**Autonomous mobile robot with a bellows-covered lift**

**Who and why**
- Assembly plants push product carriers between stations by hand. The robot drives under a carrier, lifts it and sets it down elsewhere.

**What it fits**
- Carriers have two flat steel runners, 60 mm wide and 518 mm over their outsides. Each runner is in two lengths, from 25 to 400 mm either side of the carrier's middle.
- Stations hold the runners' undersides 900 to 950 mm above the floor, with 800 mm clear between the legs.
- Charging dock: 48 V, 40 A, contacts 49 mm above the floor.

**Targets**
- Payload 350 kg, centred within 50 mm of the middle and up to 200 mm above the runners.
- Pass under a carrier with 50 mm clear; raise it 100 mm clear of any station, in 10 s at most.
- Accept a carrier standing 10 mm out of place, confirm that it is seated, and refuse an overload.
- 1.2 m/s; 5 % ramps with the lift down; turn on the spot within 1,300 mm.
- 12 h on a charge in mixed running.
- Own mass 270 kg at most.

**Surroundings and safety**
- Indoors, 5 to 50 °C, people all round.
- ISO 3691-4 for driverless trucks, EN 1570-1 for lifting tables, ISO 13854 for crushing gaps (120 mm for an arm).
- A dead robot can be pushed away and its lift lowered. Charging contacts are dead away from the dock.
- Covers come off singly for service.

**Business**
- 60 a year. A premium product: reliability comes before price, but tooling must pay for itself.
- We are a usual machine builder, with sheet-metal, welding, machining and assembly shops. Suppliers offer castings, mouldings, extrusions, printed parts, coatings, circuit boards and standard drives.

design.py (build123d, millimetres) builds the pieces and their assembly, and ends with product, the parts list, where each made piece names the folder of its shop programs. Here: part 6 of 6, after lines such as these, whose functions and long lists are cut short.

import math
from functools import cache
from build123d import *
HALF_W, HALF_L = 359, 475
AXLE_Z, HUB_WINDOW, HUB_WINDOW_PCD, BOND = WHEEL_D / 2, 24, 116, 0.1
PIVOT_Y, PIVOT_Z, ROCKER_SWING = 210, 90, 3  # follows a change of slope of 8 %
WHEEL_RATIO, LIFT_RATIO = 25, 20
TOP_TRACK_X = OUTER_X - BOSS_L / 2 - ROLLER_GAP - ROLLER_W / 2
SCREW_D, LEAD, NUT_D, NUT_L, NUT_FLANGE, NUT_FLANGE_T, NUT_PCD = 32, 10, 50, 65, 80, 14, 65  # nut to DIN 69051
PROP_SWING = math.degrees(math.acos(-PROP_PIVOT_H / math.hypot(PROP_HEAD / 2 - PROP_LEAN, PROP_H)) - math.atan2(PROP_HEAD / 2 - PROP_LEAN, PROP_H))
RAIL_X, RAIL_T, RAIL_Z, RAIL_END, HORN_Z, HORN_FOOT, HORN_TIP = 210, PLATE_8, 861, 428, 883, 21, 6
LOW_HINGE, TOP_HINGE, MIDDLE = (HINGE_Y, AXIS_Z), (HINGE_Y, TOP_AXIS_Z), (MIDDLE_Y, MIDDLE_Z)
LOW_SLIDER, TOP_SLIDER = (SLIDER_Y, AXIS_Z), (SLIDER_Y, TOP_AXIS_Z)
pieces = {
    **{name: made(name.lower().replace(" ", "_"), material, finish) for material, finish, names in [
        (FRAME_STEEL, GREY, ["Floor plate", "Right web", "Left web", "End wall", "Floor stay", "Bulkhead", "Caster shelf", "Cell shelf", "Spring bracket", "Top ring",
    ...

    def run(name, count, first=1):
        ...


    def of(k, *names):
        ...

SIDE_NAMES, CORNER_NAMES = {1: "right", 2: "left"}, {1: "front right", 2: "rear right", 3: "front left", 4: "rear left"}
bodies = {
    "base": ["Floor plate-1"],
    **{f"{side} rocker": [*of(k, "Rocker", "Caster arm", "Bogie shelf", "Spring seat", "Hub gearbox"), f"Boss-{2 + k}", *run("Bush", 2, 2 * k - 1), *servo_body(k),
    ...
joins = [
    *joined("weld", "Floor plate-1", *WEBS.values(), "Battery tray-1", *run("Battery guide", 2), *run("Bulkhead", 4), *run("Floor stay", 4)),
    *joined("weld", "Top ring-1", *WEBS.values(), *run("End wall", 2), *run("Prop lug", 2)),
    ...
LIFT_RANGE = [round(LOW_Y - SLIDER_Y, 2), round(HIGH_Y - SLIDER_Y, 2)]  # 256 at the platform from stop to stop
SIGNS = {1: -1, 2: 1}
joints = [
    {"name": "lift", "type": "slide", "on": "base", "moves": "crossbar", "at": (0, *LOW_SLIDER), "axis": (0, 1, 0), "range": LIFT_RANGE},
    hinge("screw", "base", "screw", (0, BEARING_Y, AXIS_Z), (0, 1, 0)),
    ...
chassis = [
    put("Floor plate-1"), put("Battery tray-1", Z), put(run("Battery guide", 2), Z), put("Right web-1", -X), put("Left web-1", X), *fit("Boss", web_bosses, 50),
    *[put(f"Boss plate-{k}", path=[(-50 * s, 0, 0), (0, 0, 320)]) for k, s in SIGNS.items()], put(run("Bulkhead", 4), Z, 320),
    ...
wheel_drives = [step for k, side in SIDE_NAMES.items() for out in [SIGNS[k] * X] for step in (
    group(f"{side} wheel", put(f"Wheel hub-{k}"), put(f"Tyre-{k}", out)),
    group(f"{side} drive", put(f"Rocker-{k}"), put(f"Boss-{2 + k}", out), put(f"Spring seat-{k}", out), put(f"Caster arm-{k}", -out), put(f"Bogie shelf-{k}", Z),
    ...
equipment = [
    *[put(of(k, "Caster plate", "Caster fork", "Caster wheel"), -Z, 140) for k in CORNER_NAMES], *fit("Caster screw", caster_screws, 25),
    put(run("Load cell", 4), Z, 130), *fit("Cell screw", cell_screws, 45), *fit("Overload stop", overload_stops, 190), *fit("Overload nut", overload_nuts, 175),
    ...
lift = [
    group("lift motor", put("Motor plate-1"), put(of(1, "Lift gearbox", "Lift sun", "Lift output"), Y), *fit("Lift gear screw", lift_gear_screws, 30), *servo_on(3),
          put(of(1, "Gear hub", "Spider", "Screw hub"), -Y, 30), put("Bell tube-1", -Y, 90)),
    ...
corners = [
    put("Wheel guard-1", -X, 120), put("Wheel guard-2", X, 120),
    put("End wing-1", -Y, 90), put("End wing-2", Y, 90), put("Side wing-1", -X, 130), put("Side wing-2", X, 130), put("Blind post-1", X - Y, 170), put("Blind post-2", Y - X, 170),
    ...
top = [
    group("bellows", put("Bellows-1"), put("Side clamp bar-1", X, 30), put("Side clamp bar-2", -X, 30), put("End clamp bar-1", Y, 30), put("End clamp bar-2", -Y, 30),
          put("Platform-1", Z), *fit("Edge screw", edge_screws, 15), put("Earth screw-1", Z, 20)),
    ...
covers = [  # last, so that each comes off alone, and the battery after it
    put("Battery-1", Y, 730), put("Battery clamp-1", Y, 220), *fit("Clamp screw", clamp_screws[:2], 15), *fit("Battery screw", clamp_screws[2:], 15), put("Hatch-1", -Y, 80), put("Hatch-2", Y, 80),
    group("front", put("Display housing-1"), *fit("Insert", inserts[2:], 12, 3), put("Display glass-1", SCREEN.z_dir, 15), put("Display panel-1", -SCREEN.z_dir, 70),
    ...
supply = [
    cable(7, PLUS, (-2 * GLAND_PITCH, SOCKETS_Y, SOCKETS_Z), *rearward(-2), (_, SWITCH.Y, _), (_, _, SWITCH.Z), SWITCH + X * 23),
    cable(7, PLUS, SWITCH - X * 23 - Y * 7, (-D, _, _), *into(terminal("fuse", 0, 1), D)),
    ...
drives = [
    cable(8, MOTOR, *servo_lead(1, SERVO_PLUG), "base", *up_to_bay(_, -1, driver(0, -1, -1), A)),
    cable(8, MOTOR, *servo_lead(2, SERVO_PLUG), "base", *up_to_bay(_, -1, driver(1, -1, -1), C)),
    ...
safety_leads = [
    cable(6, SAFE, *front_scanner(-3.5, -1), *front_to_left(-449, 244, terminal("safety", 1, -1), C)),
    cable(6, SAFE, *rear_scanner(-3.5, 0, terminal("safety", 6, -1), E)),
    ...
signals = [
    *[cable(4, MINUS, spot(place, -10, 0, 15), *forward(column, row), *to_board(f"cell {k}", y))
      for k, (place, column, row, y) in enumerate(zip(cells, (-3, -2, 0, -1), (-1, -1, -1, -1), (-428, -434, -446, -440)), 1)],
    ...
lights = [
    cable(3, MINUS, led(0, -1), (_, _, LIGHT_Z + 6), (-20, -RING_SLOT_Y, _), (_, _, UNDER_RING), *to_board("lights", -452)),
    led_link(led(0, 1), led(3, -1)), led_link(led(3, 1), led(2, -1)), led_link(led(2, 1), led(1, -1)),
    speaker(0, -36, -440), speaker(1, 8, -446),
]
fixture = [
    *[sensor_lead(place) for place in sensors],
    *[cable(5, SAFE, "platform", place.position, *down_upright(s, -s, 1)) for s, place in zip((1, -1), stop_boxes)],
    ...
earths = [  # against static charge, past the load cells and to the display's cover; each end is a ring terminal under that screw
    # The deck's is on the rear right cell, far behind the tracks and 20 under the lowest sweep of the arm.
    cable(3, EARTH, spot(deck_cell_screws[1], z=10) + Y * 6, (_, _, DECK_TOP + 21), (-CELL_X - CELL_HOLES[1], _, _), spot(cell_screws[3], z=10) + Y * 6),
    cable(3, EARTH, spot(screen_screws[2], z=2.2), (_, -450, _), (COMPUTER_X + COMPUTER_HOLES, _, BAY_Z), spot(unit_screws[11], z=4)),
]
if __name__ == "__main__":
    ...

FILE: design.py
    cables = supply + drives + safety_leads + signals + lights + fixture + earths
    SERVO_RATED, SERVO_PEAK, SERVO_SPEED, GEAR_YIELD, SCREW_YIELD = 1.27, 3.8, 3000, 0.94, 0.9  # N m, rpm
    PAYLOAD, GRAVITY = 350, 9.81
    wheel_torque = WHEEL_RATIO * GEAR_YIELD
    thrust = LIFT_RATIO * GEAR_YIELD * SCREW_YIELD * 2 * math.pi / (LEAD / 1000)
    product = {
        "name": "Autonomous mobile robot with bellows lift",
        "yearly": 60,
        "pieces": pieces,
        "bodies": bodies,
        "joins": joins,
        "joints": joints,
        "loops": [
            {"between": ["inner frame", "outer frame"], "at": (0, *MIDDLE), "axis": (1, 0, 0)},
            *[{"between": ["platform", f"{side} upper roller"], "type": "slot", "along": (0, 1, 0), "at": (SIGNS[k] * TOP_TRACK_X, *TOP_SLIDER), "axis": (1, 0, 0)} for k, side in SIDE_NAMES.items()],
        ],
        "stops": [
            {"joint": "lift", "at": LIFT_RANGE[0], "between": ["Rest leg-1", "Deck-1"]},
            {"joint": "lift", "at": LIFT_RANGE[1], "between": ["Crossbar-1", "Stop post-1"]},
            *[{"joint": f"{side} rocker", "at": s * ROCKER_SWING, "between": of(k, "Spring seat", stop)} for k, side in SIDE_NAMES.items() for s, stop in ((-1, "Bump sleeve"), (1, "Droop ring"))],
            *[{"joint": f"{side} prop", "at": at, "between": [f"Service prop-{k}", "Top ring-1"]} for k, side in SIDE_NAMES.items() for at in (0, round(PROP_SWING, 2))],
        ],
        "couples": [
            {"follows": "screw", "drive": "lift", "ratio": -360 / LEAD, "between": ["Ball screw-1", "Ball nut-1"], "unit": True},
            {"follows": "lift rotor", "drive": "screw", "ratio": LIFT_RATIO, "between": ["Lift sun-1", "Lift output-1"], "unit": True},
            *[{"follows": f"{side} rotor", "drive": f"{side} wheel", "ratio": WHEEL_RATIO, "between": of(k, "Hub sun", "Hub output"), "unit": True} for k, side in SIDE_NAMES.items()],
        ],
        "drives": [
            *[{"joint": f"{side} wheel", "by": of(k, "Servo stator", "Servo rotor"), "rated": round(SERVO_RATED * wheel_torque, 1), "peak": round(SERVO_PEAK * wheel_torque),
               "speed": round(math.degrees(1200 / AXLE_Z)), "brake": True} for k, side in SIDE_NAMES.items()],
            # The lift needs 11 kN at the bottom. Its driver limits the current to 1.2 times the rated one, for the gearbox's and the coupling's sake.
            {"joint": "lift", "by": of(3, "Servo stator", "Servo rotor"), "rated": round(SERVO_RATED * thrust, -2), "peak": round(1.2 * SERVO_RATED * thrust, -2),
             "speed": SERVO_SPEED / LIFT_RATIO * LEAD / 60, "brake": True},
        ],
        "tools": [{"on": "Rail-1", "at": (0, 0, RAIL_Z), "payload_kg": PAYLOAD}],
        "rolls": {"along": (0, -1, 0), "driven_by": "right wheel",
                  "wheels": [[f"{side} wheel", f"Tyre-{k}"] for k, side in SIDE_NAMES.items()] + [[f"{corner} caster", f"Caster wheel-{k}"] for k, corner in CORNER_NAMES.items()]},
        "slings": [["Bellows-1", "base", "platform"]],
        "cables": cables,
        "carries": [{"on": run("Rail", 2), "newtons": round(PAYLOAD * GRAVITY)}],
        "order": chassis + wheel_drives + equipment + lift + corners + top + covers,
        "show": [
            {"move": {"lift": LIFT_RANGE[0]}, "seconds": 1},
            {"move": {"right wheel": 300}, "seconds": 1.5},
            {"move": {"lift": LIFT_RANGE[1]}, "seconds": 1.5},
            {"light": True, "seconds": 0.5},
            {"move": {"right wheel": 0}, "seconds": 1.5},
            {"move": {"lift": 0}, "seconds": 1},
        ],
        "spec": {
            "grams": 210000,
            "size": [2 * HALF_W, None, HORN_Z], "volts": 48, "run_hours": 12,
        },
    }
